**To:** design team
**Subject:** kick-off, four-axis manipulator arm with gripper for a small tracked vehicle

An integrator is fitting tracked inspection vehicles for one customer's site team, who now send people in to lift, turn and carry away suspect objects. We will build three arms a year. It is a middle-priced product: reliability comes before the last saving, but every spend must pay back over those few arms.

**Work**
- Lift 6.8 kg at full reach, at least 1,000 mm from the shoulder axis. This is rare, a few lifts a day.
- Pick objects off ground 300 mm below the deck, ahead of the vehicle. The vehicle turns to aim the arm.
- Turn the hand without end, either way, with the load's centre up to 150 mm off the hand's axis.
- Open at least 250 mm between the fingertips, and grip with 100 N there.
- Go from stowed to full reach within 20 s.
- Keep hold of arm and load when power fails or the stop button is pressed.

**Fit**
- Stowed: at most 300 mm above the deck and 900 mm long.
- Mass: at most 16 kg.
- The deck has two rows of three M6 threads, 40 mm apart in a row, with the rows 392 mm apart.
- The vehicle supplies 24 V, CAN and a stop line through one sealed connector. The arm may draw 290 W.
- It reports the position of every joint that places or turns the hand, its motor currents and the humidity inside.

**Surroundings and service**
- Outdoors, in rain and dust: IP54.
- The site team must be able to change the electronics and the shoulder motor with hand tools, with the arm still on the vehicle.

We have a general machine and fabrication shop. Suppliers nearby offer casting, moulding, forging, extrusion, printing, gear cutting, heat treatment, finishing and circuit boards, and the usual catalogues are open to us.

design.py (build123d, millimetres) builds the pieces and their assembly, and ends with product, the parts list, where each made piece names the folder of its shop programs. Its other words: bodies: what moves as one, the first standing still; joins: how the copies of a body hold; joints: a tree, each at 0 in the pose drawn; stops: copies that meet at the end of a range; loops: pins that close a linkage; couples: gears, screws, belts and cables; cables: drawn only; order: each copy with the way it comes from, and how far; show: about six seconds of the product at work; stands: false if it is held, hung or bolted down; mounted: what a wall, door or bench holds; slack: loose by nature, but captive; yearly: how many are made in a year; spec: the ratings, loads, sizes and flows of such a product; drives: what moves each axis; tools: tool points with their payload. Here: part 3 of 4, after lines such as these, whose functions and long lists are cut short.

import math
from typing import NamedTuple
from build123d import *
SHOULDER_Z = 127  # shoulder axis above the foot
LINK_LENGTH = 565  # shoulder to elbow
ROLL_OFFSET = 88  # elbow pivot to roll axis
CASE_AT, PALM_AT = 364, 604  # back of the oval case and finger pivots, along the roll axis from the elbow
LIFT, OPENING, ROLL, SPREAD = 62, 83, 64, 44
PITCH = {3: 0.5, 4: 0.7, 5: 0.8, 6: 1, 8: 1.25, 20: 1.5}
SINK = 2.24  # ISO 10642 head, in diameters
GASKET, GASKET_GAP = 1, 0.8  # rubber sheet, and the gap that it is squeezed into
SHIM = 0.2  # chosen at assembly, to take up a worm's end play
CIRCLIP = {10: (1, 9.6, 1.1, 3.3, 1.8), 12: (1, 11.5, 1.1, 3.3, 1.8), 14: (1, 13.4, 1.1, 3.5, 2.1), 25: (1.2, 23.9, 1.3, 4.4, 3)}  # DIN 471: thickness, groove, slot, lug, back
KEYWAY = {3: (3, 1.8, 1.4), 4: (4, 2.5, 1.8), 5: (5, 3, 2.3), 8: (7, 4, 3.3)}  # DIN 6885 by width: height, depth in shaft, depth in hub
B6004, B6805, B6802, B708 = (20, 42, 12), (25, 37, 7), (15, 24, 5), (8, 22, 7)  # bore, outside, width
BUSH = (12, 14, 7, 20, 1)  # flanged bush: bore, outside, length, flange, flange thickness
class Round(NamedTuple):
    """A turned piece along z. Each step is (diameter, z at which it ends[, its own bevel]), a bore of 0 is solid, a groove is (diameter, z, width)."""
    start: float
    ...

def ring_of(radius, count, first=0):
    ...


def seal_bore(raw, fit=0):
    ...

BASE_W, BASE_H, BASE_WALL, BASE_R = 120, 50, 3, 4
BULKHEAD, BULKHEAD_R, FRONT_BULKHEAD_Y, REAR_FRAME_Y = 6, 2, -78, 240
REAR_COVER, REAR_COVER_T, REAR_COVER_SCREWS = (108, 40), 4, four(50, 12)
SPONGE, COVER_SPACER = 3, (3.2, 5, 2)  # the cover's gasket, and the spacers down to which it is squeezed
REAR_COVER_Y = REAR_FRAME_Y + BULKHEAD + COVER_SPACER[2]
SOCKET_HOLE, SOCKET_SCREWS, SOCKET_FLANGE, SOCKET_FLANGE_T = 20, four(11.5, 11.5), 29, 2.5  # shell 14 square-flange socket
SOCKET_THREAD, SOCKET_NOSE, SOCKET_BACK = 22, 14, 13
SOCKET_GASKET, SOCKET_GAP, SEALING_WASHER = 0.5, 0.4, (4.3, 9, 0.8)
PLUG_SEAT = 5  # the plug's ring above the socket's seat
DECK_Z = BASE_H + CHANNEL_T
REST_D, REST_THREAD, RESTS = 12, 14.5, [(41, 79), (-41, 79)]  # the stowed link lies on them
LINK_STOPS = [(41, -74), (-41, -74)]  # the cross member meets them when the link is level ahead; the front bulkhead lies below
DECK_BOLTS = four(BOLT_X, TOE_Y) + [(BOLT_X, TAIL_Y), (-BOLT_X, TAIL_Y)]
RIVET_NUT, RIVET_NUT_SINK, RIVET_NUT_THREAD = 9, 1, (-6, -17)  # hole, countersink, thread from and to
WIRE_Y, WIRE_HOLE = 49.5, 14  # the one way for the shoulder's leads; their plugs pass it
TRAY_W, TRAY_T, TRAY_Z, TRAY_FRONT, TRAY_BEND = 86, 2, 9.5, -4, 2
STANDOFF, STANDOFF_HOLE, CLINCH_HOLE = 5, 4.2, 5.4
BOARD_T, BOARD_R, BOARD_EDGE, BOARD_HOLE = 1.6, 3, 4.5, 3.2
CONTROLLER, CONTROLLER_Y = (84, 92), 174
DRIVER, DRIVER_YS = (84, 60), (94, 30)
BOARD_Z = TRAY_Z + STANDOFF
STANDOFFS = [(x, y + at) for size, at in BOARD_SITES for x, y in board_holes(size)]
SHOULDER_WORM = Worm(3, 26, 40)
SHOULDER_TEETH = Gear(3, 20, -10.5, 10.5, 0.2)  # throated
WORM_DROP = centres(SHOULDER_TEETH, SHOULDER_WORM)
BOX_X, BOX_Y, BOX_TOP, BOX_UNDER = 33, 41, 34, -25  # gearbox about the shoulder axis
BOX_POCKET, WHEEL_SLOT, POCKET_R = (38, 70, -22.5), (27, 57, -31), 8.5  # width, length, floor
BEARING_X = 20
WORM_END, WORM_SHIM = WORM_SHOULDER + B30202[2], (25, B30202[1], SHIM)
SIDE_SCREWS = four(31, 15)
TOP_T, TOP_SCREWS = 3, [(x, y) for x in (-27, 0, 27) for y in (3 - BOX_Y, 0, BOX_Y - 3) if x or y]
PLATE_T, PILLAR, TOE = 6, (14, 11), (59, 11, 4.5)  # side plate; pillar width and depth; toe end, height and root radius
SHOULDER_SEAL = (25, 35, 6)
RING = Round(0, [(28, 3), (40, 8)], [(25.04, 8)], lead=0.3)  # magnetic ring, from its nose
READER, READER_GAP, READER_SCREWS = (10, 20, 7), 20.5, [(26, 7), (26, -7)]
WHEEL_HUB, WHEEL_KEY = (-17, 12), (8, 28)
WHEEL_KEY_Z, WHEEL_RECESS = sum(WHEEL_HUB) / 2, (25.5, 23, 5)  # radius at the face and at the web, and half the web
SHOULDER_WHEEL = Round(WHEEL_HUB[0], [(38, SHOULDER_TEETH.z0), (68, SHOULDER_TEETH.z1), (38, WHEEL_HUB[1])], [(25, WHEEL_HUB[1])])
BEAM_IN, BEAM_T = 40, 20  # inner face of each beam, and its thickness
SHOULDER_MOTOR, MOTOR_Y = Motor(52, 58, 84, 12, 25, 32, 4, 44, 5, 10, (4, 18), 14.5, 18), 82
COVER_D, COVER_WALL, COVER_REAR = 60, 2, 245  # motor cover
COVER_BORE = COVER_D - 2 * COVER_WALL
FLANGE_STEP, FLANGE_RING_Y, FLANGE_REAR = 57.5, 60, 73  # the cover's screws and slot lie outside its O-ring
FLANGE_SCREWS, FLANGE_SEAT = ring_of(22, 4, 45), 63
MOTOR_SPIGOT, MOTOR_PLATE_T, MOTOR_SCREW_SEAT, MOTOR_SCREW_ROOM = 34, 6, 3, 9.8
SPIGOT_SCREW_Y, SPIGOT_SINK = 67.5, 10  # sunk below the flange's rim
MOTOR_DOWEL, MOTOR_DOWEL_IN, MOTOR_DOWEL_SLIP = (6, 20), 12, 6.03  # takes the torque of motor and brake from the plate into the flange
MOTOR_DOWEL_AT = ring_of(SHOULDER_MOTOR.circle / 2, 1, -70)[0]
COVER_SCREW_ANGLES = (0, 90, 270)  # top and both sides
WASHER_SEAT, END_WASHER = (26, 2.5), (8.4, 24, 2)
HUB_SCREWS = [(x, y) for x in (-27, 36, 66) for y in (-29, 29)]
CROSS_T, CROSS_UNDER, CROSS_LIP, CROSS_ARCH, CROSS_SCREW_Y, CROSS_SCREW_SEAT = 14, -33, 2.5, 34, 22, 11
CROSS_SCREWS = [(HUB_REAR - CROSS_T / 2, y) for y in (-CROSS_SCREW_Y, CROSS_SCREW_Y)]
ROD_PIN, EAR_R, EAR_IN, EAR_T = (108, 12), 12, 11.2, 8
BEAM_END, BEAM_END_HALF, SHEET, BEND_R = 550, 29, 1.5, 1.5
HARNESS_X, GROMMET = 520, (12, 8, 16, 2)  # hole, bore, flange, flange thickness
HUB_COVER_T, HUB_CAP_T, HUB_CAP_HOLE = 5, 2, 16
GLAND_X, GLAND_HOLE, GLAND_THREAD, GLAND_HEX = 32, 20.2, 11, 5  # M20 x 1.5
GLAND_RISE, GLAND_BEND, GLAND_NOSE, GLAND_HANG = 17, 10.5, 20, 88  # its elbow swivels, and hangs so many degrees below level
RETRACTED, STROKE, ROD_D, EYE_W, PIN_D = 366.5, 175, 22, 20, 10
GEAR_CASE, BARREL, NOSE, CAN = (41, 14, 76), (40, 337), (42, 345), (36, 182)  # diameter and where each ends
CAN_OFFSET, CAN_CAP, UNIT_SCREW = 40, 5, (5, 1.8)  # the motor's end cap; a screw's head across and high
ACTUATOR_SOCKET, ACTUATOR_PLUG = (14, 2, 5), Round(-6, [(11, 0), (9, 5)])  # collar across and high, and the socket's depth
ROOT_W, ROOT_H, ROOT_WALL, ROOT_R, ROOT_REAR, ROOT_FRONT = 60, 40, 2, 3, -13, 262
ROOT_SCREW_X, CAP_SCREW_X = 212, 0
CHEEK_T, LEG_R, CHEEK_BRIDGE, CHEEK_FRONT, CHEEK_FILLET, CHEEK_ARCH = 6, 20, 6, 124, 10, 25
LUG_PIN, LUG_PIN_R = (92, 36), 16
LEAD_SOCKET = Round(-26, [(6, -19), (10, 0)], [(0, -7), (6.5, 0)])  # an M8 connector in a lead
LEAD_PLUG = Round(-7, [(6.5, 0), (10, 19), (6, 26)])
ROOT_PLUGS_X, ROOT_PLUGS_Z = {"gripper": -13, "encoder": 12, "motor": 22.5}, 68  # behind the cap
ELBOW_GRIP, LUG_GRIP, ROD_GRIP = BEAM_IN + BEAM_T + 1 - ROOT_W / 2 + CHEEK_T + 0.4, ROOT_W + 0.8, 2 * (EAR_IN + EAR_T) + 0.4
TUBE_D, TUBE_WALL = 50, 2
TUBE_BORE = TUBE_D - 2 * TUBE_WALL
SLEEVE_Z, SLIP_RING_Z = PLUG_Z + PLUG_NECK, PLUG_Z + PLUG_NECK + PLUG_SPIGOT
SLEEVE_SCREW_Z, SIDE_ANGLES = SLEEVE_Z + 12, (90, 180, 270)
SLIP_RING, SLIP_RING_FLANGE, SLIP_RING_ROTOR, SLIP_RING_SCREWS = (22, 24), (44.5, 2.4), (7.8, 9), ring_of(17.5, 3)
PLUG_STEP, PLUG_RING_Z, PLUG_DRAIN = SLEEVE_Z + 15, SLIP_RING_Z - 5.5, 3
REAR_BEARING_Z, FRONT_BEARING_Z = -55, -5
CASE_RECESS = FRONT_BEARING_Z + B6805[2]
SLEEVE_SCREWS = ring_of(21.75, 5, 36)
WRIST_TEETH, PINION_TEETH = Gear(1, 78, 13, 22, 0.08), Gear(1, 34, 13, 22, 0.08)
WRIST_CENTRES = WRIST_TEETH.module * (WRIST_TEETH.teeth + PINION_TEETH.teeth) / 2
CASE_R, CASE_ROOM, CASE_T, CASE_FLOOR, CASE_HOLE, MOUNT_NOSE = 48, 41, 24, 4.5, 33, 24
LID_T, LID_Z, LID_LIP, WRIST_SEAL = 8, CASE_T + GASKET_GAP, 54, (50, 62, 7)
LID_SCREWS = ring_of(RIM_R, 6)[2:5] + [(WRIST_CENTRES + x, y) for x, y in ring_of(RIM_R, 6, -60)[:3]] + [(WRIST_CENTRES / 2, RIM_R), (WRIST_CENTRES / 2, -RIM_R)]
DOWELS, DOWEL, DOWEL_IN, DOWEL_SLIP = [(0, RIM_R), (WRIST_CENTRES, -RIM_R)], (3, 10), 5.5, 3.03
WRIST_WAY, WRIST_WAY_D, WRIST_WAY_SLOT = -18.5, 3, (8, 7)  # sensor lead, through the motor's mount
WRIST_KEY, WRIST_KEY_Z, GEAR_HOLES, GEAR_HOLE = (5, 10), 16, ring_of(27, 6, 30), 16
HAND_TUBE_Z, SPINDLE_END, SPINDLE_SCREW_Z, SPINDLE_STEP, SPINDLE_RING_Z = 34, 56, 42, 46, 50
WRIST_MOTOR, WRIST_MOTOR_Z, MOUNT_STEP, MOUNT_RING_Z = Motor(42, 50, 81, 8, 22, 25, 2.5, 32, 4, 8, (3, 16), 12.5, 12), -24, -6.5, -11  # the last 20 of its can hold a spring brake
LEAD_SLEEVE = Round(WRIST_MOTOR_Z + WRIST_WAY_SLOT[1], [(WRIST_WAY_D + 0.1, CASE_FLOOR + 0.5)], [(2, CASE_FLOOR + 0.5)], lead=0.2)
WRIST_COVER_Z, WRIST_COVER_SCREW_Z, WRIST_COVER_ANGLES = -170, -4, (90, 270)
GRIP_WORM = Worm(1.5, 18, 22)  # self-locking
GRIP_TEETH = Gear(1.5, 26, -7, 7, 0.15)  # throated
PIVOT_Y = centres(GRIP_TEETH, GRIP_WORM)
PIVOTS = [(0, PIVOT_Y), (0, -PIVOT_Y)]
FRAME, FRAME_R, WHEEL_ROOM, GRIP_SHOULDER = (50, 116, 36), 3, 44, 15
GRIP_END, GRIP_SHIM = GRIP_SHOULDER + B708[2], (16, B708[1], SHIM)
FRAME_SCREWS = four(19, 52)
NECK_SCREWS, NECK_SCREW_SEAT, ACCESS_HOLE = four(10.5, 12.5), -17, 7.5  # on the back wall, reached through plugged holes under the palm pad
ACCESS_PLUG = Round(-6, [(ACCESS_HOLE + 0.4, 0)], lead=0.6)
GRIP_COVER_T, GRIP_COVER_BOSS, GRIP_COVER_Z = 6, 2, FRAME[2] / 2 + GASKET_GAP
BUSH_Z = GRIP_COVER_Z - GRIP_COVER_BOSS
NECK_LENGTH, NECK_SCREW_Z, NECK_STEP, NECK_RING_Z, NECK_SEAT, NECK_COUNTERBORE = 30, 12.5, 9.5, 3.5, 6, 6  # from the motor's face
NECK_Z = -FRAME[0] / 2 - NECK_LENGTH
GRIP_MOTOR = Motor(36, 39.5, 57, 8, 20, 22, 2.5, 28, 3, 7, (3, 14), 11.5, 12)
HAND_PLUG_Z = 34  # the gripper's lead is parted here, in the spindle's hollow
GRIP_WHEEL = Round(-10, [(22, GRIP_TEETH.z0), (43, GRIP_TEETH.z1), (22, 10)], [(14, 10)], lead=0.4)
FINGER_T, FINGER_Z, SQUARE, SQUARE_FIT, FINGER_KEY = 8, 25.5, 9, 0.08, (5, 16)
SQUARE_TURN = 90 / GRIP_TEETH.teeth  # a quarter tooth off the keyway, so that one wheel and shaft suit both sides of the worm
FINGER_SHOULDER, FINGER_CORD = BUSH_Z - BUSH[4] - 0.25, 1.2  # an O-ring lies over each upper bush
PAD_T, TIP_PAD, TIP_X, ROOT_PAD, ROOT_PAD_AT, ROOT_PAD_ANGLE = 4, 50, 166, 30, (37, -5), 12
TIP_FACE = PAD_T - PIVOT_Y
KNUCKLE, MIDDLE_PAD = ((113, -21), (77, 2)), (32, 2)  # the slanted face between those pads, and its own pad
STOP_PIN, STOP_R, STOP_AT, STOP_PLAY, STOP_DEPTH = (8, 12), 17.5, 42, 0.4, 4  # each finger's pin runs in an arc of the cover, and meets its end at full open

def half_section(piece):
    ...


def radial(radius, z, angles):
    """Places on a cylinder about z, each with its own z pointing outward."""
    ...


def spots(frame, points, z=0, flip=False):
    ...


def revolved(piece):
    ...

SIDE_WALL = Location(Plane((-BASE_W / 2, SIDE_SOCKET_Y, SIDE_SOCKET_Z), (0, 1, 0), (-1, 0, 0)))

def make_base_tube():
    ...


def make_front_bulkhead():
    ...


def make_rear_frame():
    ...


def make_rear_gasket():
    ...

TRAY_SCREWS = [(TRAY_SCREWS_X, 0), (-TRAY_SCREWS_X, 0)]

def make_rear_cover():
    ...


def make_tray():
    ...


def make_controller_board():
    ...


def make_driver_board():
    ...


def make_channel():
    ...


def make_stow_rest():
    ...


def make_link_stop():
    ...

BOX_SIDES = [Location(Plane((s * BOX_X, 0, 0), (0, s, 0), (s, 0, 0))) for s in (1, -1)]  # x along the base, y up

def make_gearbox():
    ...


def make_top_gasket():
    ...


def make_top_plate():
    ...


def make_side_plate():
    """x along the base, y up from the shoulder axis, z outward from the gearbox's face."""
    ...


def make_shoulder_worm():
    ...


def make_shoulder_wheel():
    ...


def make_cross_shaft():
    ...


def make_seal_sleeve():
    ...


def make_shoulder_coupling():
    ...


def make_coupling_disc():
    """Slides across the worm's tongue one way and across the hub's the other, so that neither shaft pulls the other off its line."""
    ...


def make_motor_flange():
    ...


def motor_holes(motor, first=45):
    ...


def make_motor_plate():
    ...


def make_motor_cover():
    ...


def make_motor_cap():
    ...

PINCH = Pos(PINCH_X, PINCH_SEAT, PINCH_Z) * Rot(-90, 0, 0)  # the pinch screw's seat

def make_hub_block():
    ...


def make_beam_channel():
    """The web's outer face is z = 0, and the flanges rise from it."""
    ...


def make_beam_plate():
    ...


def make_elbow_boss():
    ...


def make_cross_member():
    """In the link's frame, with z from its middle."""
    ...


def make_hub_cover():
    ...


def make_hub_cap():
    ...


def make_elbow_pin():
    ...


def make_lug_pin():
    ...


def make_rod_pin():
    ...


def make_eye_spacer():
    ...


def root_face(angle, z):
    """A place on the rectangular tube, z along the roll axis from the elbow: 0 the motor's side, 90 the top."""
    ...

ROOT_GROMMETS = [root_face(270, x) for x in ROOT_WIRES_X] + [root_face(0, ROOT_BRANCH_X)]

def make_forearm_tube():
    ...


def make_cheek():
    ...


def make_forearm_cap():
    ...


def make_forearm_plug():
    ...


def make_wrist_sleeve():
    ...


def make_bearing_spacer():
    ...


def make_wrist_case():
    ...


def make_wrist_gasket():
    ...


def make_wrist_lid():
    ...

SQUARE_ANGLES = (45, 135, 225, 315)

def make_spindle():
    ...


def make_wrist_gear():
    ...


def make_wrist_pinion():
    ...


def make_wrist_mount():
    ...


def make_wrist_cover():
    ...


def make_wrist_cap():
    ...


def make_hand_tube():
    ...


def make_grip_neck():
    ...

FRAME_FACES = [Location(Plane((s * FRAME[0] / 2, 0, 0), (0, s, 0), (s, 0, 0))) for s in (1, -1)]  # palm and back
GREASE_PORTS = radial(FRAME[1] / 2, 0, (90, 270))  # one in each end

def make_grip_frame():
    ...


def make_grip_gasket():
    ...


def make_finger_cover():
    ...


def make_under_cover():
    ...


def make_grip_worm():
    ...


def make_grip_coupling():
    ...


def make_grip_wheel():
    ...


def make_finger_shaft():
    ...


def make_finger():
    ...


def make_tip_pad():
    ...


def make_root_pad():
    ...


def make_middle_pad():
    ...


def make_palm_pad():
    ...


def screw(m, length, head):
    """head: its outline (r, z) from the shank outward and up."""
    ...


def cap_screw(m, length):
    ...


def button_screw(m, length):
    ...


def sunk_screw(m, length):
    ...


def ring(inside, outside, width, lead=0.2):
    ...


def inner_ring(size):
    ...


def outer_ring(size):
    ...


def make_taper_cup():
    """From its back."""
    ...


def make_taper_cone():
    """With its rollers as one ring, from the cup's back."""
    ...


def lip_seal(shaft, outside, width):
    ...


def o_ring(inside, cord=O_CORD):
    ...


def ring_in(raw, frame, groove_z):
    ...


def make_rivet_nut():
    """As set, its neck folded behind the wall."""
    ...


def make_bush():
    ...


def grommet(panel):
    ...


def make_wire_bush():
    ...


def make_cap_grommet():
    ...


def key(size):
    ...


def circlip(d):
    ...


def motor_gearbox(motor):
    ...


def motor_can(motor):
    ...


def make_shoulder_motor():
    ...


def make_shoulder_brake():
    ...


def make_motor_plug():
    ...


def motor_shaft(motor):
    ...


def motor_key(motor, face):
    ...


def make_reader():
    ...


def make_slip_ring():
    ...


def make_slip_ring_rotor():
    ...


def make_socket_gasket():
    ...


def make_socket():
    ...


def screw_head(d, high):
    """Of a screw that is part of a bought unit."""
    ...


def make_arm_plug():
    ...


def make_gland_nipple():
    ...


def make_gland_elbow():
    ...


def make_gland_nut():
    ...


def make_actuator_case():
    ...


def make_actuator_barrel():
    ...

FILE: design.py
def make_actuator_nose():
    with BuildPart() as nose:
        revolve(half_section(Round(BARREL[1], [NOSE], [(ROD_D + 0.1, NOSE[1])], lead=1)), Axis.Z)
        with Locations(spots(Pos(), ring_of((NOSE[0] + ROD_D) / 4, 4, 45), NOSE[1])):
            add(screw_head(*UNIT_SCREW))
    return nose.part


def make_actuator_motor():
    return revolved(Round(GEAR_CASE[2], [(CAN[0], CAN[1] - CAN_CAP)], lead=0.4))


def make_actuator_motor_cap():
    with BuildPart() as cap:
        revolve(half_section(Round(CAN[1] - CAN_CAP, [CAN, (CAN[0] / 3, CAN[1] + 2)], lead=0.8)), Axis.Z)
        with Locations(spots(Pos(), ring_of(CAN[0] / 3, 2), CAN[1])):
            add(screw_head(*UNIT_SCREW))
    return cap.part


def make_actuator_rod():
    """From its pin."""
    with BuildPart() as rod:
        revolve(half_section(Round(GEAR_CASE[2] + 10 - RETRACTED, [(BARREL[0] - 6.2, GEAR_CASE[2] + 40 - RETRACTED), (ROD_D, ROD_D / 2)], lead=1.5)), Axis.Z)
        with Locations(Rot(90, 0, 0)):
            Hole((PIN_D + 0.05) / 2)
    return rod.part


# ================================================================ frames
def way(frame, x, y, z):
    """A direction of that frame."""
    return list((frame * Pos(x, y, z)).position - frame.position)


def point(frame, x=0, y=0, z=0):
    return list((frame * Pos(x, y, z)).position)


FLIP = Rot(180, 0, 0)
BOX = Pos(0, 0, SHOULDER_Z)
SHOULDER = BOX * Location(Plane.YZ)
WORM = Pos(0, 0, SHOULDER_Z - WORM_DROP) * Location(Plane.ZX)  # z to the rear, x up
WORM_TURNED = WORM * Rot(0, 0, -SHOULDER_TEETH.teeth * (LIFT + 90))
MOTOR_FACE = Pos(0, 0, MOTOR_Y) * FLIP  # in the worm's frame
REAR = Pos(0, 0, BASE_H / 2) * Location(Plane((0, 0, 0), (-1, 0, 0), (0, 1, 0)))  # z to the rear, y up
REAR_FACE = REAR * Pos(0, 0, REAR_COVER_Y + REAR_COVER_T)
HOST_SOCKET, ARM_SOCKET = REAR_FACE * Pos(0, 0, SOCKET_GAP), SIDE_WALL * Pos(0, 0, SOCKET_GAP)
PLATES = [BOX * side for side in BOX_SIDES]
LINK = SHOULDER * Rot(0, 0, LIFT)
SIDES = [LINK, LINK * FLIP]  # far and near, z outward
BEAMS = [side * Pos(0, 0, BEAM_IN) for side in SIDES]
HUB_FACES = [beam * Pos(0, 0, BEAM_T) for beam in BEAMS]
FOREARM = LINK * Pos(LINK_LENGTH, 0, 0) * Rot(0, 0, -OPENING) * Rot(0, 180, 0)
ROOT = FOREARM * Pos(0, ROLL_OFFSET, 0) * Rot(0, 90, 0)
WRIST = ROOT * Pos(0, 0, CASE_AT)
WRIST_DRIVE = WRIST * Pos(WRIST_CENTRES, 0, 0)
WRIST_CAP_AT = WRIST_DRIVE * Pos(0, 0, WRIST_COVER_Z)
PINION_TURNED = WRIST_DRIVE * Rot(0, 0, (ROLL * WRIST_TEETH.teeth + 180) / PINION_TEETH.teeth % (360 / PINION_TEETH.teeth))
HAND = WRIST * Rot(0, 0, -ROLL)
GRIP = HAND * Pos(0, 0, PALM_AT - CASE_AT)
GRIP_TURNED = GRIP * Rot(0, 0, -GRIP_TEETH.teeth * (SPREAD + SQUARE_TURN + 90))
NECK = GRIP * Pos(0, 0, NECK_Z)
PALM = GRIP * Location(Plane.ZX)
PALM_SIDES = [PALM, PALM * FLIP]
SHAFTS = [PALM * Pos(0, s * PIVOT_Y, 0) * Rot(0, 0, s * SPREAD + SQUARE_TURN) for s in (1, -1)]
FINGERS = [PALM * Pos(0, s * PIVOT_Y, FINGER_Z + FINGER_T / 2) * Rot(0, 0, s * SPREAD) * Rot(90 - 90 * s, 0, 0) for s in (1, -1)]
PUSH = (LINK * Pos(*ROD_PIN)).position - (FOREARM * Pos(*LUG_PIN)).position
ACTUATOR = Location(Plane(point(FOREARM, *LUG_PIN), PUSH.cross(Vector(1, 0, 0)), PUSH))


def key_places(frame, d, size, z, angles=(0,)):
    return [frame * at for at in radial(d / 2 - KEYWAY[size[0]][1], z, angles)]


def round_about(frame, radius, z, angles):
    return [frame * at for at in radial(radius, z, angles)]


# Each screw: standard, thread, length, places. All are blackened stainless steel, set in medium thread-locker, which also seals the open threads.
SCREWS = {
    "Toe screw": ("ISO4762", 6, 30, spots(Pos(), DECK_BOLTS[:4], DECK_Z + TOE[1])),
    "Channel screw": ("ISO7380", 6, 16, spots(Pos(), DECK_BOLTS[4:], DECK_Z)),
    "Rest screw": ("ISO10642", 4, 16, spots(Pos(), RESTS + LINK_STOPS, BASE_H, True)),
    "Rear cover screw": ("ISO7380", 3, 12, spots(REAR_FACE, REAR_COVER_SCREWS)),
    "Tray screw": ("ISO7380", 4, 10, spots(REAR_FACE, TRAY_SCREWS, SEALING_WASHER[2])),

    "Host socket screw": ("ISO7380", 3, 6, spots(HOST_SOCKET, SOCKET_SCREWS, SOCKET_FLANGE_T)),
    "Side socket screw": ("ISO7380", 3, 6, spots(ARM_SOCKET, SOCKET_SCREWS, SOCKET_FLANGE_T)),
    "Board screw": ("ISO7380", 3, 6, spots(Pos(), STANDOFFS, BOARD_Z + BOARD_T)),
    "Top plate screw": ("ISO7380", 3, 10, spots(BOX, TOP_SCREWS, BOX_TOP + GASKET_GAP + TOP_T)),
    "Side plate screw": ("ISO10642", 5, 16, [at for plate in PLATES for at in spots(plate, SIDE_SCREWS, PLATE_T)]),
    "Shoulder reader screw": ("ISO10642", 3, 20, spots(PLATES[0], [(y, x) for x, y in READER_SCREWS])),
    "Flange screw": ("ISO4762", 4, 30, spots(WORM, FLANGE_SCREWS, FLANGE_SEAT)),
    "Shoulder motor screw": ("ISO7380", 5, 10, spots(WORM, motor_holes(SHOULDER_MOTOR), MOTOR_Y - MOTOR_SCREW_SEAT, True)),
    "Motor plate screw": ("ISO10642", 4, 16, round_about(WORM, (seal_bore(COVER_BORE) - SPIGOT_SINK + SINK * 4) / 2, SPIGOT_SCREW_Y, COVER_SCREW_ANGLES)),
    "Motor cover screw": ("ISO7380", 4, 8, round_about(WORM, COVER_D / 2, WIRE_Y, COVER_SCREW_ANGLES)),
    "Shaft end screw": ("ISO7380", 8, 16, [face * Pos(0, 0, END_WASHER[2] - WASHER_SEAT[1]) for face in HUB_FACES]),
    "Pinch screw": ("ISO4762", 6, 20, [beam * PINCH for beam in BEAMS]),
    "Cross member screw": ("ISO4762", 6, 20, [at for beam in BEAMS for at in spots(beam, CROSS_SCREWS, CROSS_SCREW_SEAT)]),
    "Hub cap screw": ("ISO7380", 4, 8, spots(HUB_FACES[0], HUB_SCREWS, HUB_CAP_T)),
    "Hub cover screw": ("ISO7380", 4, 12, spots(HUB_FACES[1], HUB_SCREWS, HUB_COVER_T)),
    "Plug screw": ("ISO7380", 4, 8, [ROOT * root_face(a, ROOT_SCREW_X) for a in SIDE_ANGLES]),
    "Sleeve screw": ("ISO7380", 4, 8, round_about(WRIST, TUBE_D / 2, SLEEVE_SCREW_Z, SIDE_ANGLES)),
    "Slip ring screw": ("ISO7380", 5, 8, spots(WRIST, SLIP_RING_SCREWS, SLIP_RING_Z + SLIP_RING_FLANGE[1])),
    "Case screw": ("ISO10642", 3, 12, spots(WRIST, SLEEVE_SCREWS, CASE_FLOOR)),
    "Wrist reader screw": ("ISO10642", 3, 10, spots(WRIST, READER_SCREWS, 0, True)),
    "Wrist motor screw": ("ISO4762", 4, 35, spots(WRIST_DRIVE, motor_holes(WRIST_MOTOR), CASE_FLOOR)),
    "Lid screw": ("ISO7380", 3, 16, spots(WRIST, LID_SCREWS, LID_Z + LID_T)),
    "Wrist cover screw": ("ISO7380", 3, 8, round_about(WRIST_DRIVE, TUBE_D / 2, WRIST_COVER_SCREW_Z, WRIST_COVER_ANGLES)),
    "Spindle screw": ("ISO7380", 4, 8, round_about(HAND, TUBE_D / 2, SPINDLE_SCREW_Z, SQUARE_ANGLES)),
    "Hand tube screw": ("ISO7380", 4, 8, round_about(NECK, TUBE_D / 2, NECK_SCREW_Z, SQUARE_ANGLES)),
    "Grip motor screw": ("ISO4762", 3, 12, spots(NECK, motor_holes(GRIP_MOTOR, 0), NECK_SEAT)),
    "Neck screw": ("ISO4762", 4, 16, spots(GRIP, NECK_SCREWS, NECK_SCREW_SEAT)),
    "Grip cover screw": ("ISO10642", 4, 16, [at for side in PALM_SIDES for at in spots(side, FRAME_SCREWS, GRIP_COVER_Z + GRIP_COVER_T)]),
    "Grease screw": ("ISO7380", 4, 6, [PALM * port for port in GREASE_PORTS]),
    "Finger screw": ("ISO7380", 5, 10, [shaft * Pos(0, 0, FINGER_Z + FINGER_T + 1) for shaft in SHAFTS]),
}


def screws(name):
    standard, m, length, places = SCREWS[name]
    return copies({"ISO4762": cap_screw, "ISO7380": button_screw, "ISO10642": sunk_screw}[standard](m, length), places)


def copies(piece, places):
    return [at * piece for at in places]


WORM_BEARINGS = [WORM * end * Pos(0, 0, -WORM_END) for end in (Pos(), FLIP)]
SHAFT_BEARINGS = [side * Pos(0, 0, BEARING_X) for side in SIDES]
SPINDLE_BEARINGS = [WRIST * Pos(0, 0, z) for z in (REAR_BEARING_Z, FRONT_BEARING_Z)]
GRIP_BEARINGS = [GRIP * Pos(0, 0, z) for z in (GRIP_SHOULDER, -GRIP_END)]
ELBOW_PINS = [beam * Pos(LINK_LENGTH, 0, BEAM_T + 1) * FLIP for beam in BEAMS]
LUG_PIN_AT = FOREARM * Pos(*LUG_PIN, ROOT_W / 2) * FLIP
ROD_PIN_AT = LINK * Pos(*ROD_PIN, -EAR_IN - EAR_T)
CAP_SCREWS = [ROOT * root_face(a, CAP_SCREW_X) for a in (0, 180)]
GLAND = HUB_FACES[1] * Pos(GLAND_X, 0, HUB_COVER_T)
GLAND_TURNED = GLAND * Rot(0, 0, LIFT + GLAND_HANG)
ROOT_PLUGS = {name: ROOT * Pos(x, ROOT_WALL + LEAD_SOCKET.outside[-1][0] / 2 - ROOT_H / 2, ROOT_PLUGS_Z) for name, x in ROOT_PLUGS_X.items()}
HAND_PLUG = HAND * Pos(0, 0, HAND_PLUG_Z)
LEAD_PLUGS = [*ROOT_PLUGS.values(), HAND_PLUG]
ACTUATOR_PLUG_AT = ACTUATOR * Pos(-CAN_OFFSET / 2, 0, GEAR_CASE[1] - ACTUATOR_SOCKET[1])
STOP_PINS = [PALM * Pos(0, s * PIVOT_Y, FINGER_Z + FINGER_T - 0.3) * Rot(0, 0, s * (SPREAD + STOP_AT)) * Pos(STOP_R, 0, 0) * FLIP for s in (1, -1)]
KNUCKLE_WAY = Vector(*KNUCKLE[0]) - Vector(*KNUCKLE[1])
KNUCKLE_SEAT = Location(Plane(Vector(*KNUCKLE[1]) + KNUCKLE_WAY / 2, KNUCKLE_WAY, KNUCKLE_WAY.rotate(Axis.Z, -90)))

if __name__ == "__main__":
    assembly = Compound(children=[
        Location() * make_base_tube(),  # Base tube-1
        REAR * Pos(0, 0, FRONT_BULKHEAD_Y) * make_front_bulkhead(),  # Front bulkhead-1
        REAR * Pos(0, 0, REAR_FRAME_Y) * make_rear_frame(),  # Rear frame-1
        REAR * Pos(0, 0, REAR_FRAME_Y + BULKHEAD) * make_rear_gasket(),  # Rear gasket-1
        REAR * Pos(0, 0, REAR_COVER_Y) * make_rear_cover(),  # Rear cover-1
        *copies(ring(*COVER_SPACER, 0.1), spots(REAR, REAR_COVER_SCREWS, REAR_FRAME_Y + BULKHEAD)),  # Cover spacer
        *copies(make_socket_gasket(), [REAR_FACE, SIDE_WALL]),  # Socket gasket
        HOST_SOCKET * make_socket(),  # Host socket-1
        ARM_SOCKET * make_socket(),  # Arm socket-1
        *copies(ring(*SEALING_WASHER, 0), spots(REAR_FACE, TRAY_SCREWS)),  # Sealing washer
        ARM_SOCKET * Pos(0, 0, PLUG_SEAT) * make_arm_plug(),  # Arm plug-1
        Pos(0, 0, TRAY_Z) * make_tray(),  # Tray-1
        *copies(ring(3, STANDOFF_HOLE, STANDOFF, 0.1), spots(Pos(), STANDOFFS, TRAY_Z)),  # Standoff
        *copies(revolved(Round(-0.9, [(CLINCH_HOLE, 0), (7.9, 2)], [(4, 2)], lead=0.1)), spots(REAR, TRAY_SCREWS, REAR_COVER_Y - TRAY_T, True)),  # Clinch nut
        Pos(0, CONTROLLER_Y, BOARD_Z) * make_controller_board(),  # Controller board-1
        *copies(make_driver_board(), [Pos(0, y, BOARD_Z) for y in DRIVER_YS]),  # Driver board
        Pos(0, 0, BASE_H) * make_channel(),  # Channel-1
        *copies(make_stow_rest(), spots(Pos(), RESTS, DECK_Z)),  # Stow rest
        *copies(make_link_stop(), spots(Pos(), LINK_STOPS, DECK_Z)),  # Link stop
        *copies(make_rivet_nut(), spots(Pos(), DECK_BOLTS, BASE_H)),  # Rivet nut
        Pos(0, WIRE_Y, DECK_Z) * make_wire_bush(),  # Wire bush-1
        *screws("Toe screw"),  # Toe screw
        *screws("Channel screw"),  # Channel screw
        *screws("Rest screw"),  # Rest screw
        *screws("Rear cover screw"),  # Rear cover screw
        *screws("Tray screw"),  # Tray screw
        *screws("Host socket screw"),  # Host socket screw
        *screws("Side socket screw"),  # Side socket screw
        *screws("Board screw"),  # Board screw

        BOX * make_gearbox(),  # Gearbox-1
        BOX * Pos(0, 0, BOX_TOP) * make_top_gasket(),  # Top gasket-1
        BOX * Pos(0, 0, BOX_TOP + GASKET_GAP) * make_top_plate(),  # Top plate-1
        *copies(make_side_plate(), PLATES),  # Side plate
        *copies(lip_seal(*SHOULDER_SEAL), [plate * Pos(0, 0, PLATE_T) * FLIP for plate in PLATES]),  # Shoulder seal
        *copies(outer_ring(B6004), SHAFT_BEARINGS),  # Shaft bearing outer
        *copies(inner_ring(B6004), SHAFT_BEARINGS),  # Shaft bearing inner
        *copies(make_taper_cup(), WORM_BEARINGS),  # Worm bearing outer
        *copies(make_taper_cone(), WORM_BEARINGS),  # Worm bearing inner
        WORM_TURNED * make_shoulder_worm(),  # Shoulder worm-1
        WORM_TURNED * make_shoulder_coupling(),  # Shoulder coupling-1
        WORM_TURNED * make_coupling_disc(),  # Coupling disc-1
        motor_key(SHOULDER_MOTOR, WORM_TURNED * MOTOR_FACE),  # Drive key-1
        WORM * Pos(0, 0, WORM_END) * ring(*WORM_SHIM, 0),  # Worm shim-1
        WORM * make_motor_flange(),  # Motor flange-1
        ring_in(COVER_BORE, WORM, FLANGE_RING_Y),  # Flange O-ring-1
        WORM * Pos(*MOTOR_DOWEL_AT, FLANGE_REAR - MOTOR_DOWEL_IN) * revolved(Round(0, [MOTOR_DOWEL], lead=0.6)),  # Motor dowel-1
        WORM * make_motor_plate(),  # Motor plate-1
        WORM * MOTOR_FACE * motor_gearbox(SHOULDER_MOTOR),  # Shoulder motor gearbox-1
        WORM * MOTOR_FACE * make_shoulder_motor(),  # Shoulder motor-1
        WORM * MOTOR_FACE * make_shoulder_brake(),  # Shoulder brake-1
        WORM * MOTOR_FACE * make_motor_plug(),  # Shoulder motor plug-1
        WORM_TURNED * MOTOR_FACE * motor_shaft(SHOULDER_MOTOR),  # Shoulder motor shaft-1
        WORM * make_motor_cover(),  # Motor cover-1
        WORM * Pos(0, 0, COVER_REAR) * make_motor_cap(),  # Motor cap-1
        SHOULDER * Pos(0, 0, BOX_POCKET[0] / 2) * Rot(0, 0, 90) * FLIP * make_reader(),  # Shoulder reader-1
        LINK * Pos(0, 0, BEARING_X) * FLIP * revolved(RING),  # Shoulder ring-1
        LINK * make_shoulder_wheel(),  # Shoulder wheel-1
        LINK * make_cross_shaft(),  # Cross shaft-1
        *copies(key(WHEEL_KEY), key_places(LINK, 25, WHEEL_KEY, WHEEL_KEY_Z, (0, 180))),  # Wheel key
        *copies(make_seal_sleeve(), SIDES),  # Seal sleeve
        *screws("Top plate screw"),  # Top plate screw
        *screws("Side plate screw"),  # Side plate screw
        *screws("Shoulder reader screw"),  # Shoulder reader screw
        *screws("Flange screw"),  # Flange screw
        *screws("Shoulder motor screw"),  # Shoulder motor screw
        *screws("Motor plate screw"),  # Motor plate screw
        *screws("Motor cover screw"),  # Motor cover screw

        *copies(make_hub_block(), BEAMS),  # Hub block
        *copies(make_beam_channel(), [face * FLIP for face in HUB_FACES]),  # Beam channel
        *copies(make_beam_plate(), BEAMS),  # Beam plate
        *copies(make_elbow_boss(), [beam * Pos(LINK_LENGTH, 0, 0) for beam in BEAMS]),  # Elbow boss
        LINK * make_cross_member(),  # Cross member-1
        *copies(ring(*END_WASHER), [face * Pos(0, 0, -WASHER_SEAT[1]) for face in HUB_FACES]),  # Shaft end washer
        HUB_FACES[0] * make_hub_cap(),  # Hub cap-1
        HUB_FACES[1] * make_hub_cover(),  # Hub cover-1
        GLAND * make_gland_nipple(),  # Gland nipple-1
        GLAND_TURNED * make_gland_elbow(),  # Gland elbow-1
        GLAND * Pos(0, 0, -HUB_COVER_T) * make_gland_nut(),  # Gland nut-1
        BEAMS[1] * Pos(HARNESS_X, 0, 0) * FLIP * grommet(SHEET),  # Beam grommet-1
        *copies(make_elbow_pin(), ELBOW_PINS),  # Elbow pin
        *copies(circlip(12), [pin * Pos(0, 0, ELBOW_GRIP) for pin in ELBOW_PINS]),  # Elbow circlip
        ROD_PIN_AT * make_rod_pin(),  # Rod pin-1
        LUG_PIN_AT * make_lug_pin(),  # Lug pin-1
        *copies(circlip(PIN_D), [ROD_PIN_AT * Pos(0, 0, ROD_GRIP), LUG_PIN_AT * Pos(0, 0, LUG_GRIP)]),  # Pin circlip
        *screws("Shaft end screw"),  # Shaft end screw
        *screws("Pinch screw"),  # Pinch screw
        *screws("Cross member screw"),  # Cross member screw
        *screws("Hub cap screw"),  # Hub cap screw
        *screws("Hub cover screw"),  # Hub cover screw

        ACTUATOR * make_actuator_case(),  # Actuator gear case-1
        ACTUATOR * make_actuator_barrel(),  # Actuator barrel-1
        ACTUATOR * make_actuator_nose(),  # Actuator nose-1
        ACTUATOR * Pos(-CAN_OFFSET, 0, 0) * make_actuator_motor(),  # Actuator motor-1
        ACTUATOR * Pos(-CAN_OFFSET, 0, 0) * make_actuator_motor_cap(),  # Actuator motor cap-1
        ACTUATOR_PLUG_AT * revolved(ACTUATOR_PLUG),  # Actuator plug-1
        ACTUATOR * Pos(0, 0, PUSH.length) * make_actuator_rod(),  # Actuator rod-1

        ROOT * make_forearm_tube(),  # Forearm tube-1
        *copies(make_cheek(), [FOREARM * Pos(0, 0, z) for z in (-ROOT_W / 2, ROOT_W / 2 - CHEEK_T)]),  # Cheek
        *copies(make_bush(), [FOREARM * side * Pos(0, 0, ROOT_W / 2) for side in (FLIP, Pos())]),  # Elbow bush
        *copies(make_eye_spacer(), [FOREARM * Pos(*LUG_PIN) * side for side in (Pos(), FLIP)]),  # Eye spacer
        ROOT * make_forearm_cap(),  # Forearm cap-1
        *copies(screw(4.2, 13, [(2.1, 0), (4, 0), (4, 2), (2.6, 3.4)]), CAP_SCREWS),  # Forearm cap screw
        *copies(grommet(ROOT_WALL), [ROOT * at for at in ROOT_GROMMETS]),  # Forearm grommet
        *copies(revolved(LEAD_SOCKET), LEAD_PLUGS),  # Lead socket
        *copies(revolved(LEAD_PLUG), LEAD_PLUGS),  # Lead plug
        WRIST * make_forearm_plug(),  # Forearm plug-1
        ring_in(TUBE_BORE, WRIST, PLUG_RING_Z),  # Plug O-ring-1
        WRIST * Pos(0, 0, SLIP_RING_Z) * make_slip_ring(),  # Slip ring-1
        HAND * Pos(0, 0, SLIP_RING_Z) * make_slip_ring_rotor(),  # Slip ring rotor-1
        WRIST * make_wrist_sleeve(),  # Wrist sleeve-1
        *copies(outer_ring(B6805), SPINDLE_BEARINGS),  # Spindle bearing outer
        *copies(inner_ring(B6805), SPINDLE_BEARINGS),  # Spindle bearing inner
        WRIST * make_bearing_spacer(),  # Bearing spacer-1
        WRIST * make_wrist_case(),  # Wrist case-1
        WRIST * Pos(0, 0, CASE_T) * make_wrist_gasket(),  # Wrist gasket-1
        WRIST * Pos(0, 0, LID_Z) * make_wrist_lid(),  # Wrist lid-1
        *copies(revolved(Round(0, [DOWEL], lead=0.3)), spots(WRIST, DOWELS, CASE_T - DOWEL_IN)),  # Lid dowel
        WRIST * Pos(0, 0, LID_Z + LID_T) * FLIP * lip_seal(*WRIST_SEAL),  # Wrist seal-1
        WRIST * Pos(0, 0, CASE_FLOOR) * make_reader(),  # Wrist reader-1
        HAND * Pos(0, 0, CASE_RECESS) * revolved(RING),  # Wrist ring-1
        WRIST_DRIVE * make_wrist_mount(),  # Wrist mount-1
        WRIST_DRIVE * Pos(0, 0, WRIST_MOTOR_Z) * motor_gearbox(WRIST_MOTOR),  # Wrist motor gearbox-1
        WRIST_DRIVE * Pos(0, 0, WRIST_MOTOR_Z) * motor_can(WRIST_MOTOR),  # Wrist motor-1
        PINION_TURNED * Pos(0, 0, WRIST_MOTOR_Z) * motor_shaft(WRIST_MOTOR),  # Wrist motor shaft-1
        PINION_TURNED * make_wrist_pinion(),  # Wrist pinion-1
        motor_key(WRIST_MOTOR, PINION_TURNED * Pos(0, 0, WRIST_MOTOR_Z)),  # Pinion key-1
        WRIST_DRIVE * Pos(0, 0, LID_Z) * outer_ring(B6802),  # Pinion bearing outer-1
        WRIST_DRIVE * Pos(0, 0, LID_Z) * inner_ring(B6802),  # Pinion bearing inner-1
        WRIST_DRIVE * make_wrist_cover(),  # Wrist cover-1
        WRIST_DRIVE * Pos(WRIST_WAY, 0, 0) * revolved(LEAD_SLEEVE),  # Lead sleeve-1
        WRIST_CAP_AT * make_wrist_cap(),  # Wrist cap-1
        WRIST_CAP_AT * Pos(0, 0, -SHEET) * FLIP * make_cap_grommet(),  # Cap grommet-1
        *[ring_in(TUBE_BORE, at, z) for at, z in ((WRIST_DRIVE, MOUNT_RING_Z), (HAND, SPINDLE_RING_Z), (NECK, NECK_RING_Z))],  # Tube O-ring
        HAND * make_spindle(),  # Spindle-1
        HAND * make_wrist_gear(),  # Wrist gear-1
        key_places(HAND, 25, WRIST_KEY, WRIST_KEY_Z)[0] * key(WRIST_KEY),  # Wrist key-1
        HAND * Pos(0, 0, REAR_BEARING_Z - CIRCLIP[25][0]) * circlip(25),  # Spindle circlip-1
        *screws("Plug screw"),  # Plug screw
        *screws("Sleeve screw"),  # Sleeve screw
        *screws("Slip ring screw"),  # Slip ring screw
        *screws("Case screw"),  # Case screw
        *screws("Wrist reader screw"),  # Wrist reader screw
        *screws("Wrist motor screw"),  # Wrist motor screw
        *screws("Lid screw"),  # Lid screw
        *screws("Wrist cover screw"),  # Wrist cover screw

        HAND * make_hand_tube(),  # Hand tube-1
        NECK * make_grip_neck(),  # Grip neck-1
        NECK * Rot(0, 0, 45) * motor_gearbox(GRIP_MOTOR),  # Grip motor gearbox-1
        NECK * Rot(0, 0, 45) * motor_can(GRIP_MOTOR),  # Grip motor-1
        GRIP_TURNED * Pos(0, 0, NECK_Z) * motor_shaft(GRIP_MOTOR),  # Grip motor shaft-1
        GRIP_TURNED * make_grip_coupling(),  # Grip coupling-1
        motor_key(GRIP_MOTOR, GRIP_TURNED * Pos(0, 0, NECK_Z)),  # Coupling key-1
        GRIP_TURNED * make_grip_worm(),  # Grip worm-1
        *copies(outer_ring(B708), GRIP_BEARINGS),  # Grip bearing outer
        *copies(inner_ring(B708), GRIP_BEARINGS),  # Grip bearing inner
        GRIP * Pos(0, 0, -GRIP_END - SHIM) * ring(*GRIP_SHIM, 0),  # Grip shim-1
        PALM * make_grip_frame(),  # Grip frame-1
        *copies(make_grip_gasket(), [side * Pos(0, 0, FRAME[2] / 2) for side in PALM_SIDES]),  # Grip gasket
        PALM_SIDES[0] * Pos(0, 0, GRIP_COVER_Z) * make_finger_cover(),  # Finger cover-1
        PALM_SIDES[1] * Pos(0, 0, GRIP_COVER_Z) * make_under_cover(),  # Under cover-1
        *copies(make_bush(), [at for side in PALM_SIDES for at in spots(side, PIVOTS, BUSH_Z, True)]),  # Finger bush
        *copies(o_ring(BUSH[0], FINGER_CORD), spots(PALM, PIVOTS, GRIP_COVER_Z + GRIP_COVER_T - FINGER_CORD)),  # Finger O-ring
        PALM * FRAME_FACES[0] * make_palm_pad(),  # Palm pad-1
        *copies(revolved(ACCESS_PLUG), spots(PALM * FRAME_FACES[0], NECK_SCREWS)),  # Access plug
        *copies(make_finger_shaft(), SHAFTS),  # Finger shaft
        *copies(make_grip_wheel(), SHAFTS),  # Grip wheel
        *copies(key(FINGER_KEY), [key_places(shaft, 14, FINGER_KEY, 0)[0] for shaft in SHAFTS]),  # Finger key
        *copies(circlip(14), [shaft * Pos(0, 0, GRIP_WHEEL.start - CIRCLIP[14][0]) for shaft in SHAFTS]),  # Wheel circlip
        *copies(make_finger(), FINGERS),  # Finger
        *copies(make_tip_pad(), [finger * Pos(TIP_X - TIP_PAD / 2, TIP_FACE, 0) * Rot(90, 0, 0) for finger in FINGERS]),  # Tip pad
        *copies(make_root_pad(), [finger * Pos(*ROOT_PAD_AT) * Rot(0, 0, ROOT_PAD_ANGLE) * Pos(ROOT_PAD / 2, 0, 0) * Rot(90, 0, 0) for finger in FINGERS]),  # Root pad
        *copies(make_middle_pad(), [finger * KNUCKLE_SEAT for finger in FINGERS]),  # Middle pad
        *copies(revolved(Round(0, [STOP_PIN], lead=0.6)), STOP_PINS),  # Stop pin
        *copies(ring(5.3, 15, 1), [shaft * Pos(0, 0, FINGER_Z + FINGER_T) for shaft in SHAFTS]),  # Finger washer
        *screws("Spindle screw"),  # Spindle screw
        *screws("Hand tube screw"),  # Hand tube screw
        *screws("Grip motor screw"),  # Grip motor screw
        *screws("Neck screw"),  # Neck screw
        *screws("Grip cover screw"),  # Grip cover screw
        *screws("Grease screw"),  # Grease screw
        *screws("Finger screw"),  # Finger screw
    ])

# ================================================================ product
OLIVE, BLACK, STEEL = "#57512a paint", "black anodised", "steel"
AL, SHEET_AL, STAINLESS = "aluminium 6061-T6", "aluminium 5052-H32", "stainless steel 303"
MADE = {
    (AL, OLIVE): ["Base tube", "Front bulkhead", "Rear frame", "Rear cover", "Channel", "Top plate", "Side plate", "Motor cover", "Motor cap", "Hub block", "Elbow boss", "Cross member",
                  "Forearm tube", "Cheek", "Wrist sleeve", "Wrist cover", "Wrist cap", "Hand tube", "Grip frame", "Finger"],
    (AL, BLACK): ["Gearbox", "Wrist case", "Wrist lid", "Finger cover", "Under cover", "Forearm plug", "Link stop"],
    (AL, "aluminium"): ["Motor flange", "Motor plate", "Bearing spacer", "Wrist mount", "Grip neck"],
    ("aluminium 7075-T6", "aluminium"): ["Spindle", "Wrist gear", "Shoulder coupling"],
    (SHEET_AL, OLIVE): ["Beam channel", "Beam plate"],
    (SHEET_AL, BLACK): ["Hub cap"],
    (SHEET_AL, "aluminium"): ["Tray"],
    ("alloy steel 42CrMo4", STEEL): ["Shoulder worm", "Grip worm", "Cross shaft", "Finger shaft"],
    ("steel C45", STEEL): ["Wrist pinion", "Grip coupling", "Coupling disc"],
    (STAINLESS, "stainless steel"): ["Seal sleeve"],
    ("alloy steel 42CrMo4", "zinc steel"): ["Elbow pin", "Lug pin", "Rod pin"],
    ("acetal (POM)", "black plastic"): ["Hub cover", "Eye spacer", "Stow rest"],
    ("PA12", OLIVE): ["Forearm cap"],
    ("foam", "black rubber"): ["Rear gasket"],  # closed-cell
    ("rubber NBR", "black rubber"): ["Top gasket", "Wrist gasket", "Grip gasket", "Palm pad"],
    ("rubber NR", "black rubber"): ["Tip pad", "Middle pad", "Root pad"],
    ("FR4", "green plastic"): ["Controller board", "Driver board"],
}


def thread(d, start, end, male=False, pitch=None):
    return {"male": male, "d": d, "pitch": pitch or PITCH[d], "from": list(start), "to": list(end)}


def unit(name, material, finish, grams, **more):
    return {"bought": name, "material": material, "finish": finish, "grams": grams, **more}


def gear_motor(piece, name, motor, grams):
    holes = [thread(motor.thread, (x, y, 0), (x, y, -motor.thread_depth)) for x, y in motor_holes(motor)]
    return {f"{piece} gearbox": unit(name, "steel C45", "blackened steel", grams[0], threads=holes),
            piece: unit(name, "steel DC01", "zinc steel", grams[1]), f"{piece} shaft": unit(name, "steel C45", STEEL, grams[2])}


def bearing(piece, name, grams=None):
    return {f"{piece} {part}": unit(name, "bearing steel 100Cr6", STEEL, grams[k]) if grams else {"bought": name} for k, part in enumerate(("outer", "inner"))}


def rubber(name, grams, **more):
    return unit(name, "rubber NBR", "black rubber", grams, **more)

def parallel_key(size):
    return {"bought": f"parallel key DIN6885 A {size[0]} x {KEYWAY[size[0]][0]} x {size[1]}, steel C45", "material": "steel C45", "finish": STEEL}


def bronze_wheel(gear, worm, blank, grams):
    name = f"throated worm wheel, module {gear.module}, {gear.teeth} teeth, for a one-start right-hand worm of {worm.d}, bore {blank.inside[0][0]}, keyed"
    return unit(name, "bronze CuAl10Ni5Fe4", "bronze", grams)  # packed in grease


def shim(size, grams):
    return unit("shim ring {} x {} x {}, steel, DIN 988".format(*size), "spring steel", STEEL, grams)


def shaft_circlip(d):
    t, groove, slot = CIRCLIP[d][:3]
    return {"bought": f"shaft circlip DIN 471 {d} x {t}, groove {groove} x {slot}", "material": "spring steel", "finish": "blackened steel", "flexible": True}


ACTUATOR_NAME = f"electric linear actuator 24 V, 2000 N, 12 mm/s, stroke {STROKE}, 4 A, with end switches and potentiometer"
SHOULDER_MOTOR_NAME = "planetary gear motor 52 mm, 24 V, 36 rpm, 18 N m, 5 A, keyed shaft, with power-off spring brake 0.2 N m, 24 V, 0.2 A, and plug"
LEAD_PLUG_NAME = "M8 cable connectors, mated pair, keyed, 4 ways of 4 A, IP67"
SLIP_RING_NAME = "capsule slip ring 22 mm, 6 ways of 2 A, IP54"
GLAND_NAME = "swivel elbow cable gland M20 x 1.5, cable 7 to 13 mm"
SOCKET = unit("sealed circular connector, shell 14, square-flange socket", AL, BLACK, 24)
MAGNET_RING = unit("magnetic ring 25 x 40 for an absolute off-axis encoder", "stainless steel 430", "blackened steel", 22)
READ_HEAD = unit("absolute magnetic encoder read head, 5 V, SSI", "PBT-GF30", "black plastic", 4, threads=[thread(3, (x, y, 0), (x, y, READER[2])) for x, y in READER_SCREWS])
FLANGED_BUSH = unit("flanged composite bush 12 x 14 x 7, flange 20", "mild steel strip with sintered bronze and PTFE lining", "tin-plated steel", 3.35)
BOUGHT = {
    **{name: {"bought": f"{standard} M{m}x{length}", "material": "stainless steel 304", "finish": "blackened steel"} for name, (standard, m, length, _) in SCREWS.items()},
    **gear_motor("Shoulder motor", SHOULDER_MOTOR_NAME, SHOULDER_MOTOR, (680, 730, 30)),
    "Shoulder brake": unit(SHOULDER_MOTOR_NAME, "steel C45", "zinc steel", 120),
    "Shoulder motor plug": unit(SHOULDER_MOTOR_NAME, "PA6", "black plastic", 1),
    "Shoulder wheel": bronze_wheel(SHOULDER_TEETH, SHOULDER_WORM, SHOULDER_WHEEL, 364),
    "Grip wheel": bronze_wheel(GRIP_TEETH, GRIP_WORM, GRIP_WHEEL, 126),
    **gear_motor("Wrist motor", "planetary gear motor 42 mm, 24 V, 16 rpm, 6 N m, 1 A, keyed shaft, with power-off spring brake 0.2 N m, 24 V, 0.2 A", WRIST_MOTOR, (350, 430, 12)),
    **gear_motor("Grip motor", "planetary gear motor 36 mm, 24 V, 60 rpm, 3 N m, 1.5 A, keyed shaft", GRIP_MOTOR, (182, 215, 11)),
    "Actuator gear case": unit(ACTUATOR_NAME, "aluminium A380", "black paint", 290),
    "Actuator barrel": unit(ACTUATOR_NAME, "aluminium 6063-T6", OLIVE, 330),
    "Actuator nose": unit(ACTUATOR_NAME, "PA6-GF30", "black plastic", 15),
    "Actuator motor": unit(ACTUATOR_NAME, "steel DC01", OLIVE, 332),
    "Actuator motor cap": unit(ACTUATOR_NAME, "PA6-GF30", "black plastic", 8),
    "Actuator plug": unit(ACTUATOR_NAME, "PA6", "black plastic", 2),
    "Actuator rod": unit(ACTUATOR_NAME, "stainless steel 304", "chrome", 260),
    **bearing("Shaft bearing", "BEARING 6004"),
    **bearing("Spindle bearing", "BEARING 6805"),
    **bearing("Pinion bearing", "BEARING 6802"),
    **bearing("Worm bearing", "taper roller bearing 30202, 15 x 35 x 11.75", (16, 34)),
    **bearing("Grip bearing", "angular contact ball bearing 708, 8 x 22 x 7", (8, 4)),
    "Elbow bush": FLANGED_BUSH,
    "Finger bush": FLANGED_BUSH,
    "Shoulder seal": rubber("rotary shaft seal 25 x 35 x 6, NBR", 4),
    "Wrist seal": rubber("rotary shaft seal 50 x 62 x 7, NBR", 10),
    "Flange O-ring": {"bought": "ORING 54x1.5"},
    "Tube O-ring": {"bought": "ORING 44x1.5"},
    "Plug O-ring": {"bought": "ORING 44x1.5"},
    "Finger O-ring": {"bought": "ORING 12x1.2"},
    "Socket gasket": rubber("flange gasket for a shell 14 socket, 0.5 thick", 0.3),
    "Sealing washer": {"bought": "NYLON M4"},
    "Worm shim": shim(WORM_SHIM, 0.7),
    "Grip shim": shim(GRIP_SHIM, 0.3),
    "Drive key": parallel_key(SHOULDER_MOTOR.key),
    "Pinion key": parallel_key(WRIST_MOTOR.key),
    "Coupling key": parallel_key(GRIP_MOTOR.key),
    "Wheel key": parallel_key(WHEEL_KEY),
    "Wrist key": parallel_key(WRIST_KEY),
    "Finger key": parallel_key(FINGER_KEY),
    "Elbow circlip": shaft_circlip(12),
    "Pin circlip": shaft_circlip(PIN_D),
    "Spindle circlip": shaft_circlip(25),
    "Wheel circlip": shaft_circlip(14),
    "Shaft end washer": unit("large or penny washer ISO7093 M8, 24 x 2", "stainless steel 304", "stainless steel", 6.2),
    "Finger washer": unit("large or penny washer ISO7093 M5, 15 x 1", "stainless steel 304", "stainless steel", 1.2),
    "Motor dowel": {"bought": "ISO2338 6x20"},
    "Lid dowel": {"bought": "ISO2338 3x10"},
    "Stop pin": {"bought": "ISO2338 8x12"},
    "Cover spacer": unit("aluminium round spacer M3 x 2, plain, outside 5", AL, "aluminium", 0.1),
    "Access plug": rubber("rubber blanking plug for a 7.5 mm hole, NBR", 0.4),
    "Lead socket": unit(LEAD_PLUG_NAME, "PA6", "black plastic", 4),
    "Lead plug": unit(LEAD_PLUG_NAME, "PA6", "black plastic", 4),
    "Forearm cap screw": {"bought": "TAPPING 4.2x13", "material": "stainless steel 304", "finish": "blackened steel"},
    "Standoff": {"bought": "STANDOFF M3x5"},
    "Clinch nut": {"bought": "CLINCH M4"},
    "Rivet nut": unit("closed-end blind rivet nut M6, countersunk head, sheet 1.5-4", "stainless steel 304", "stainless steel", 5.6, set=True,
                      threads=[thread(6, *[(0, 0, z) for z in RIVET_NUT_THREAD])]),
    "Host socket": SOCKET,
    "Arm socket": {**SOCKET, "threads": [thread(SOCKET_THREAD, (0, 0, SOCKET_NOSE), (0, 0, SOCKET_FLANGE_T), True, 1)]},
    "Arm plug": unit("sealed circular connector, shell 14, cable plug with backshell and saddle clamp", AL, BLACK, 48, threads=[thread(SOCKET_THREAD, (0, 0, 0), (0, 0, SOCKET_NOSE - PLUG_SEAT), pitch=1)]),
    "Gland nipple": unit(GLAND_NAME, "PA6", "black plastic", 4, threads=[thread(20, (0, 0, 0), (0, 0, -GLAND_THREAD), True)]),
    "Gland elbow": unit(GLAND_NAME, "PA6", "black plastic", 9),
    "Gland nut": unit("lock nut for a cable gland M20 x 1.5", "PA6", "black plastic", 2, threads=[thread(20, (0, 0, 0), (0, 0, -GLAND_HEX))]),
    "Beam grommet": rubber(f"push-fit rubber grommet for a 12 mm hole, 12 x 8, {SHEET} mm panel", 0.95),
    "Forearm grommet": rubber(f"push-fit rubber grommet for a 12 mm hole, 12 x 8, {ROOT_WALL} mm panel", 0.95),
    "Cap grommet": rubber(f"push-fit rubber grommet, blind, for a 12 mm hole, 12 x 8, {SHEET} mm panel", 1),
    "Wire bush": unit("silicone sealing grommet for four leads, 14.5 across, 13.5 long", "silicone", "black rubber", 1.8),
    "Lead sleeve": unit("silicone cable sleeve 3.1 x 2, 22 long", "silicone", "black rubber", 0.1),
    "Shoulder ring": MAGNET_RING,
    "Wrist ring": MAGNET_RING,
    "Shoulder reader": READ_HEAD,
    "Wrist reader": READ_HEAD,
    "Slip ring": unit(SLIP_RING_NAME, "PBT-GF30", "black plastic", 18),
    "Slip ring rotor": unit(SLIP_RING_NAME, "PBT-GF30", "black plastic", 2),
}


def one(*names):
    return [f"{name}-1" for name in names]


def both(*names):
    return [f"{name}-{k}" for name in names for k in (1, 2)]


def each(*names):
    return [f"{name}-{k + 1}" for name in names for k in range(len(SCREWS[name][3]))]


def put(names, frame=None, heading=(0, 0, 1), travel=40, **more):
    step = {"put": [names] if isinstance(names, str) else names}
    return {**step, "from": way(frame, *heading), "travel": travel, **more} if frame is not None else {**step, **more}


def fasten(name, which=slice(None)):
    """A step for each set of these screws that is driven the same way."""
    steps = {}
    for copy, at in list(zip(each(name), SCREWS[name][3]))[which]:
        steps.setdefault(tuple(round(v, 3) for v in way(at, 0, 0, 1)), put([], at, travel=SCREWS[name][2] + 25))["put"].append(copy)
    return list(steps.values())


def group(name, *steps):
    return {"group": name, "steps": [step for entry in steps for step in (entry if isinstance(entry, list) else [entry])]}


def rings(name, k):
    return [f"{name} outer-{k}", f"{name} inner-{k}"]


def motor_parts(name):
    return one(f"{name} gearbox", name, f"{name} shaft")


WORLD, AHEAD, BACK = Pos(), (0, 0, 1), (0, 0, -1)
ACTUATOR_BODY = one("Actuator gear case", "Actuator barrel", "Actuator nose", "Actuator motor", "Actuator motor cap", "Actuator plug")
STANDOFF_NAMES = [f"Standoff-{k + 1}" for k in range(len(STANDOFFS))]
RIVET_NUTS = [f"Rivet nut-{k + 1}" for k in range(len(DECK_BOLTS))]
COVER_SPACERS, ACCESS_PLUGS = ([f"{name}-{k}" for k in (1, 2, 3, 4)] for name in ("Cover spacer", "Access plug"))
CONNECTORS = [[f"Lead socket-{k + 1}", f"Lead plug-{k + 1}"] for k in range(len(LEAD_PLUGS))]
# The shoulder's leads are threaded through flange and bush on the bench, before their plugs' housings go on; the plugs go ahead through the base's hole.
# The harness is laid in the forearm first. Its bare tails are drawn down the near beam with a cord, through grommets and gland, and end in the arm plug, which is wired last.
ORDER = [
    put("Base tube-1"), put("Front bulkhead-1", REAR, BACK, 70), put("Rear frame-1", REAR, AHEAD, 70),
    group("channel", put("Channel-1"), put(both("Stow rest", "Link stop"), WORLD), fasten("Rest screw")),
    put(RIVET_NUTS, WORLD), put("@channel", WORLD), *fasten("Channel screw"),
    put("Socket gasket-2", SIDE_WALL), put("Arm socket-1", SIDE_WALL), *fasten("Side socket screw"),

    group("worm", put("Shoulder worm-1"), put(rings("Worm bearing", 1), WORM, BACK), put(rings("Worm bearing", 2), WORM)),
    group("flange", put("Motor flange-1"), put("Motor dowel-1", WORM), put("Flange O-ring-1", WORM), put("Wire bush-1", WORLD, BACK, 15)),
    group("shaft", put("Cross shaft-1"), put("Wheel key-1", LINK, (1, 0, 0)), put("Wheel key-2", LINK, (-1, 0, 0))),
    *[group(f"side plate {k}", put(f"Side plate-{k}"), put(f"Shoulder seal-{k}", plate)) for k, plate in enumerate(PLATES, 1)],
    group("gearbox", put("Gearbox-1"), put("@worm", WORM, travel=100), put("Worm shim-1", WORM), put("@flange", WORM), fasten("Flange screw"),
          put("Shoulder ring-1", path=[[-3, 0, 0], [0, 0, 80]]), put("Shoulder reader-1", WORLD), fasten("Shoulder reader screw"),
          put("Shoulder wheel-1", WORLD, travel=80), put("@shaft", LINK, BACK, 110),
          *[[put(rings("Shaft bearing", k), side, travel=50), put(f"Seal sleeve-{k}", side), put(f"@side plate {k}", side)] for k, side in enumerate(SIDES, 1)],
          fasten("Side plate screw"), put("Top gasket-1", WORLD), put("Top plate-1", WORLD), fasten("Top plate screw")),
    put("@gearbox", WORLD, travel=60), *fasten("Toe screw"), put("Coupling disc-1", WORM),
    group("shoulder motor", put(motor_parts("Shoulder motor") + one("Shoulder brake", "Shoulder motor plug")), put("Drive key-1", WORM_TURNED, (1, 0, 0)),
          put("Motor plate-1", WORM, BACK), fasten("Shoulder motor screw"), put("Shoulder coupling-1", WORM, BACK)),
    group("motor cover", put("Motor cover-1"), put("Motor cap-1", WORM)),
    put("@shoulder motor", WORM, travel=260), *fasten("Motor plate screw"), put("@motor cover", WORM, travel=270), *fasten("Motor cover screw"),

    group("rear cover", put("Rear cover-1"), put("Socket gasket-1", REAR), put("Host socket-1", REAR), fasten("Host socket screw")),
    group("tray", put("Tray-1"), put(STANDOFF_NAMES, WORLD, BACK), put(both("Clinch nut"), REAR, BACK, 10), put(one("Controller board") + both("Driver board"), WORLD), fasten("Board screw"),
          put("@rear cover", REAR), put(both("Sealing washer"), REAR), fasten("Tray screw")),
    put("Rear gasket-1", REAR, travel=60), put(COVER_SPACERS, REAR),
    put("@tray", path=[[0, 280, 0], [0, 0, 7], [0, 100, 0]]), *fasten("Rear cover screw"),  # the runners are set down behind the frame

    *[group(f"beam {k}", put(f"Beam channel-{k}"), put(f"Hub block-{k}", beam, BACK), put(f"Beam plate-{k}", beam, BACK), put(f"Elbow boss-{k}", beam),
            fasten("Pinch screw", slice(k - 1, k)))  # tightened on the shaft, with the link upright
      for k, beam in enumerate(BEAMS, 1)],
    group("push rod", put("Cross member-1"), put(ACTUATOR_BODY + one("Actuator rod"), ACTUATOR, BACK), put("Rod pin-1", ROD_PIN_AT, BACK, 50), put("Pin circlip-1", ROD_PIN_AT, travel=10)),
    put("@beam 1", BEAMS[0]), put("Shaft end washer-1", BEAMS[0]), *fasten("Shaft end screw", slice(1)),
    put("@push rod", LINK, BACK, 130), *fasten("Cross member screw", slice(2)),
    put("@beam 2", BEAMS[1]), put("Shaft end washer-2", BEAMS[1]), *fasten("Shaft end screw", slice(1, 2)), *fasten("Cross member screw", slice(2, 4)),
    put("Beam grommet-1", BEAMS[1], BACK, 10), put("Hub cap-1", BEAMS[0]), *fasten("Hub cap screw"),

    group("grip motor", put(motor_parts("Grip motor")), put("Coupling key-1", GRIP_TURNED, (1, 0, 0)), put("Grip coupling-1", GRIP), put("Grip neck-1", GRIP), fasten("Grip motor screw"),
          put("Tube O-ring-3", GRIP)),
    *[group(f"finger shaft {k}", put(f"Finger shaft-{k}"), put(f"Finger key-{k}", shaft, (1, 0, 0)), put(f"Grip wheel-{k}", shaft, BACK), put(f"Wheel circlip-{k}", shaft, BACK))
      for k, shaft in enumerate(SHAFTS, 1)],
    group("finger cover", put("Finger cover-1"), put(["Finger bush-1", "Finger bush-2"], PALM, BACK)),
    group("under cover", put("Under cover-1"), put(["Finger bush-3", "Finger bush-4"], PALM)),
    *[group(f"finger {k}", put(f"Finger-{k}"), put([f"Tip pad-{k}", f"Middle pad-{k}", f"Root pad-{k}"], finger, (0, -1, 0)), put(f"Stop pin-{k}", PALM))
      for k, finger in enumerate(FINGERS, 1)],
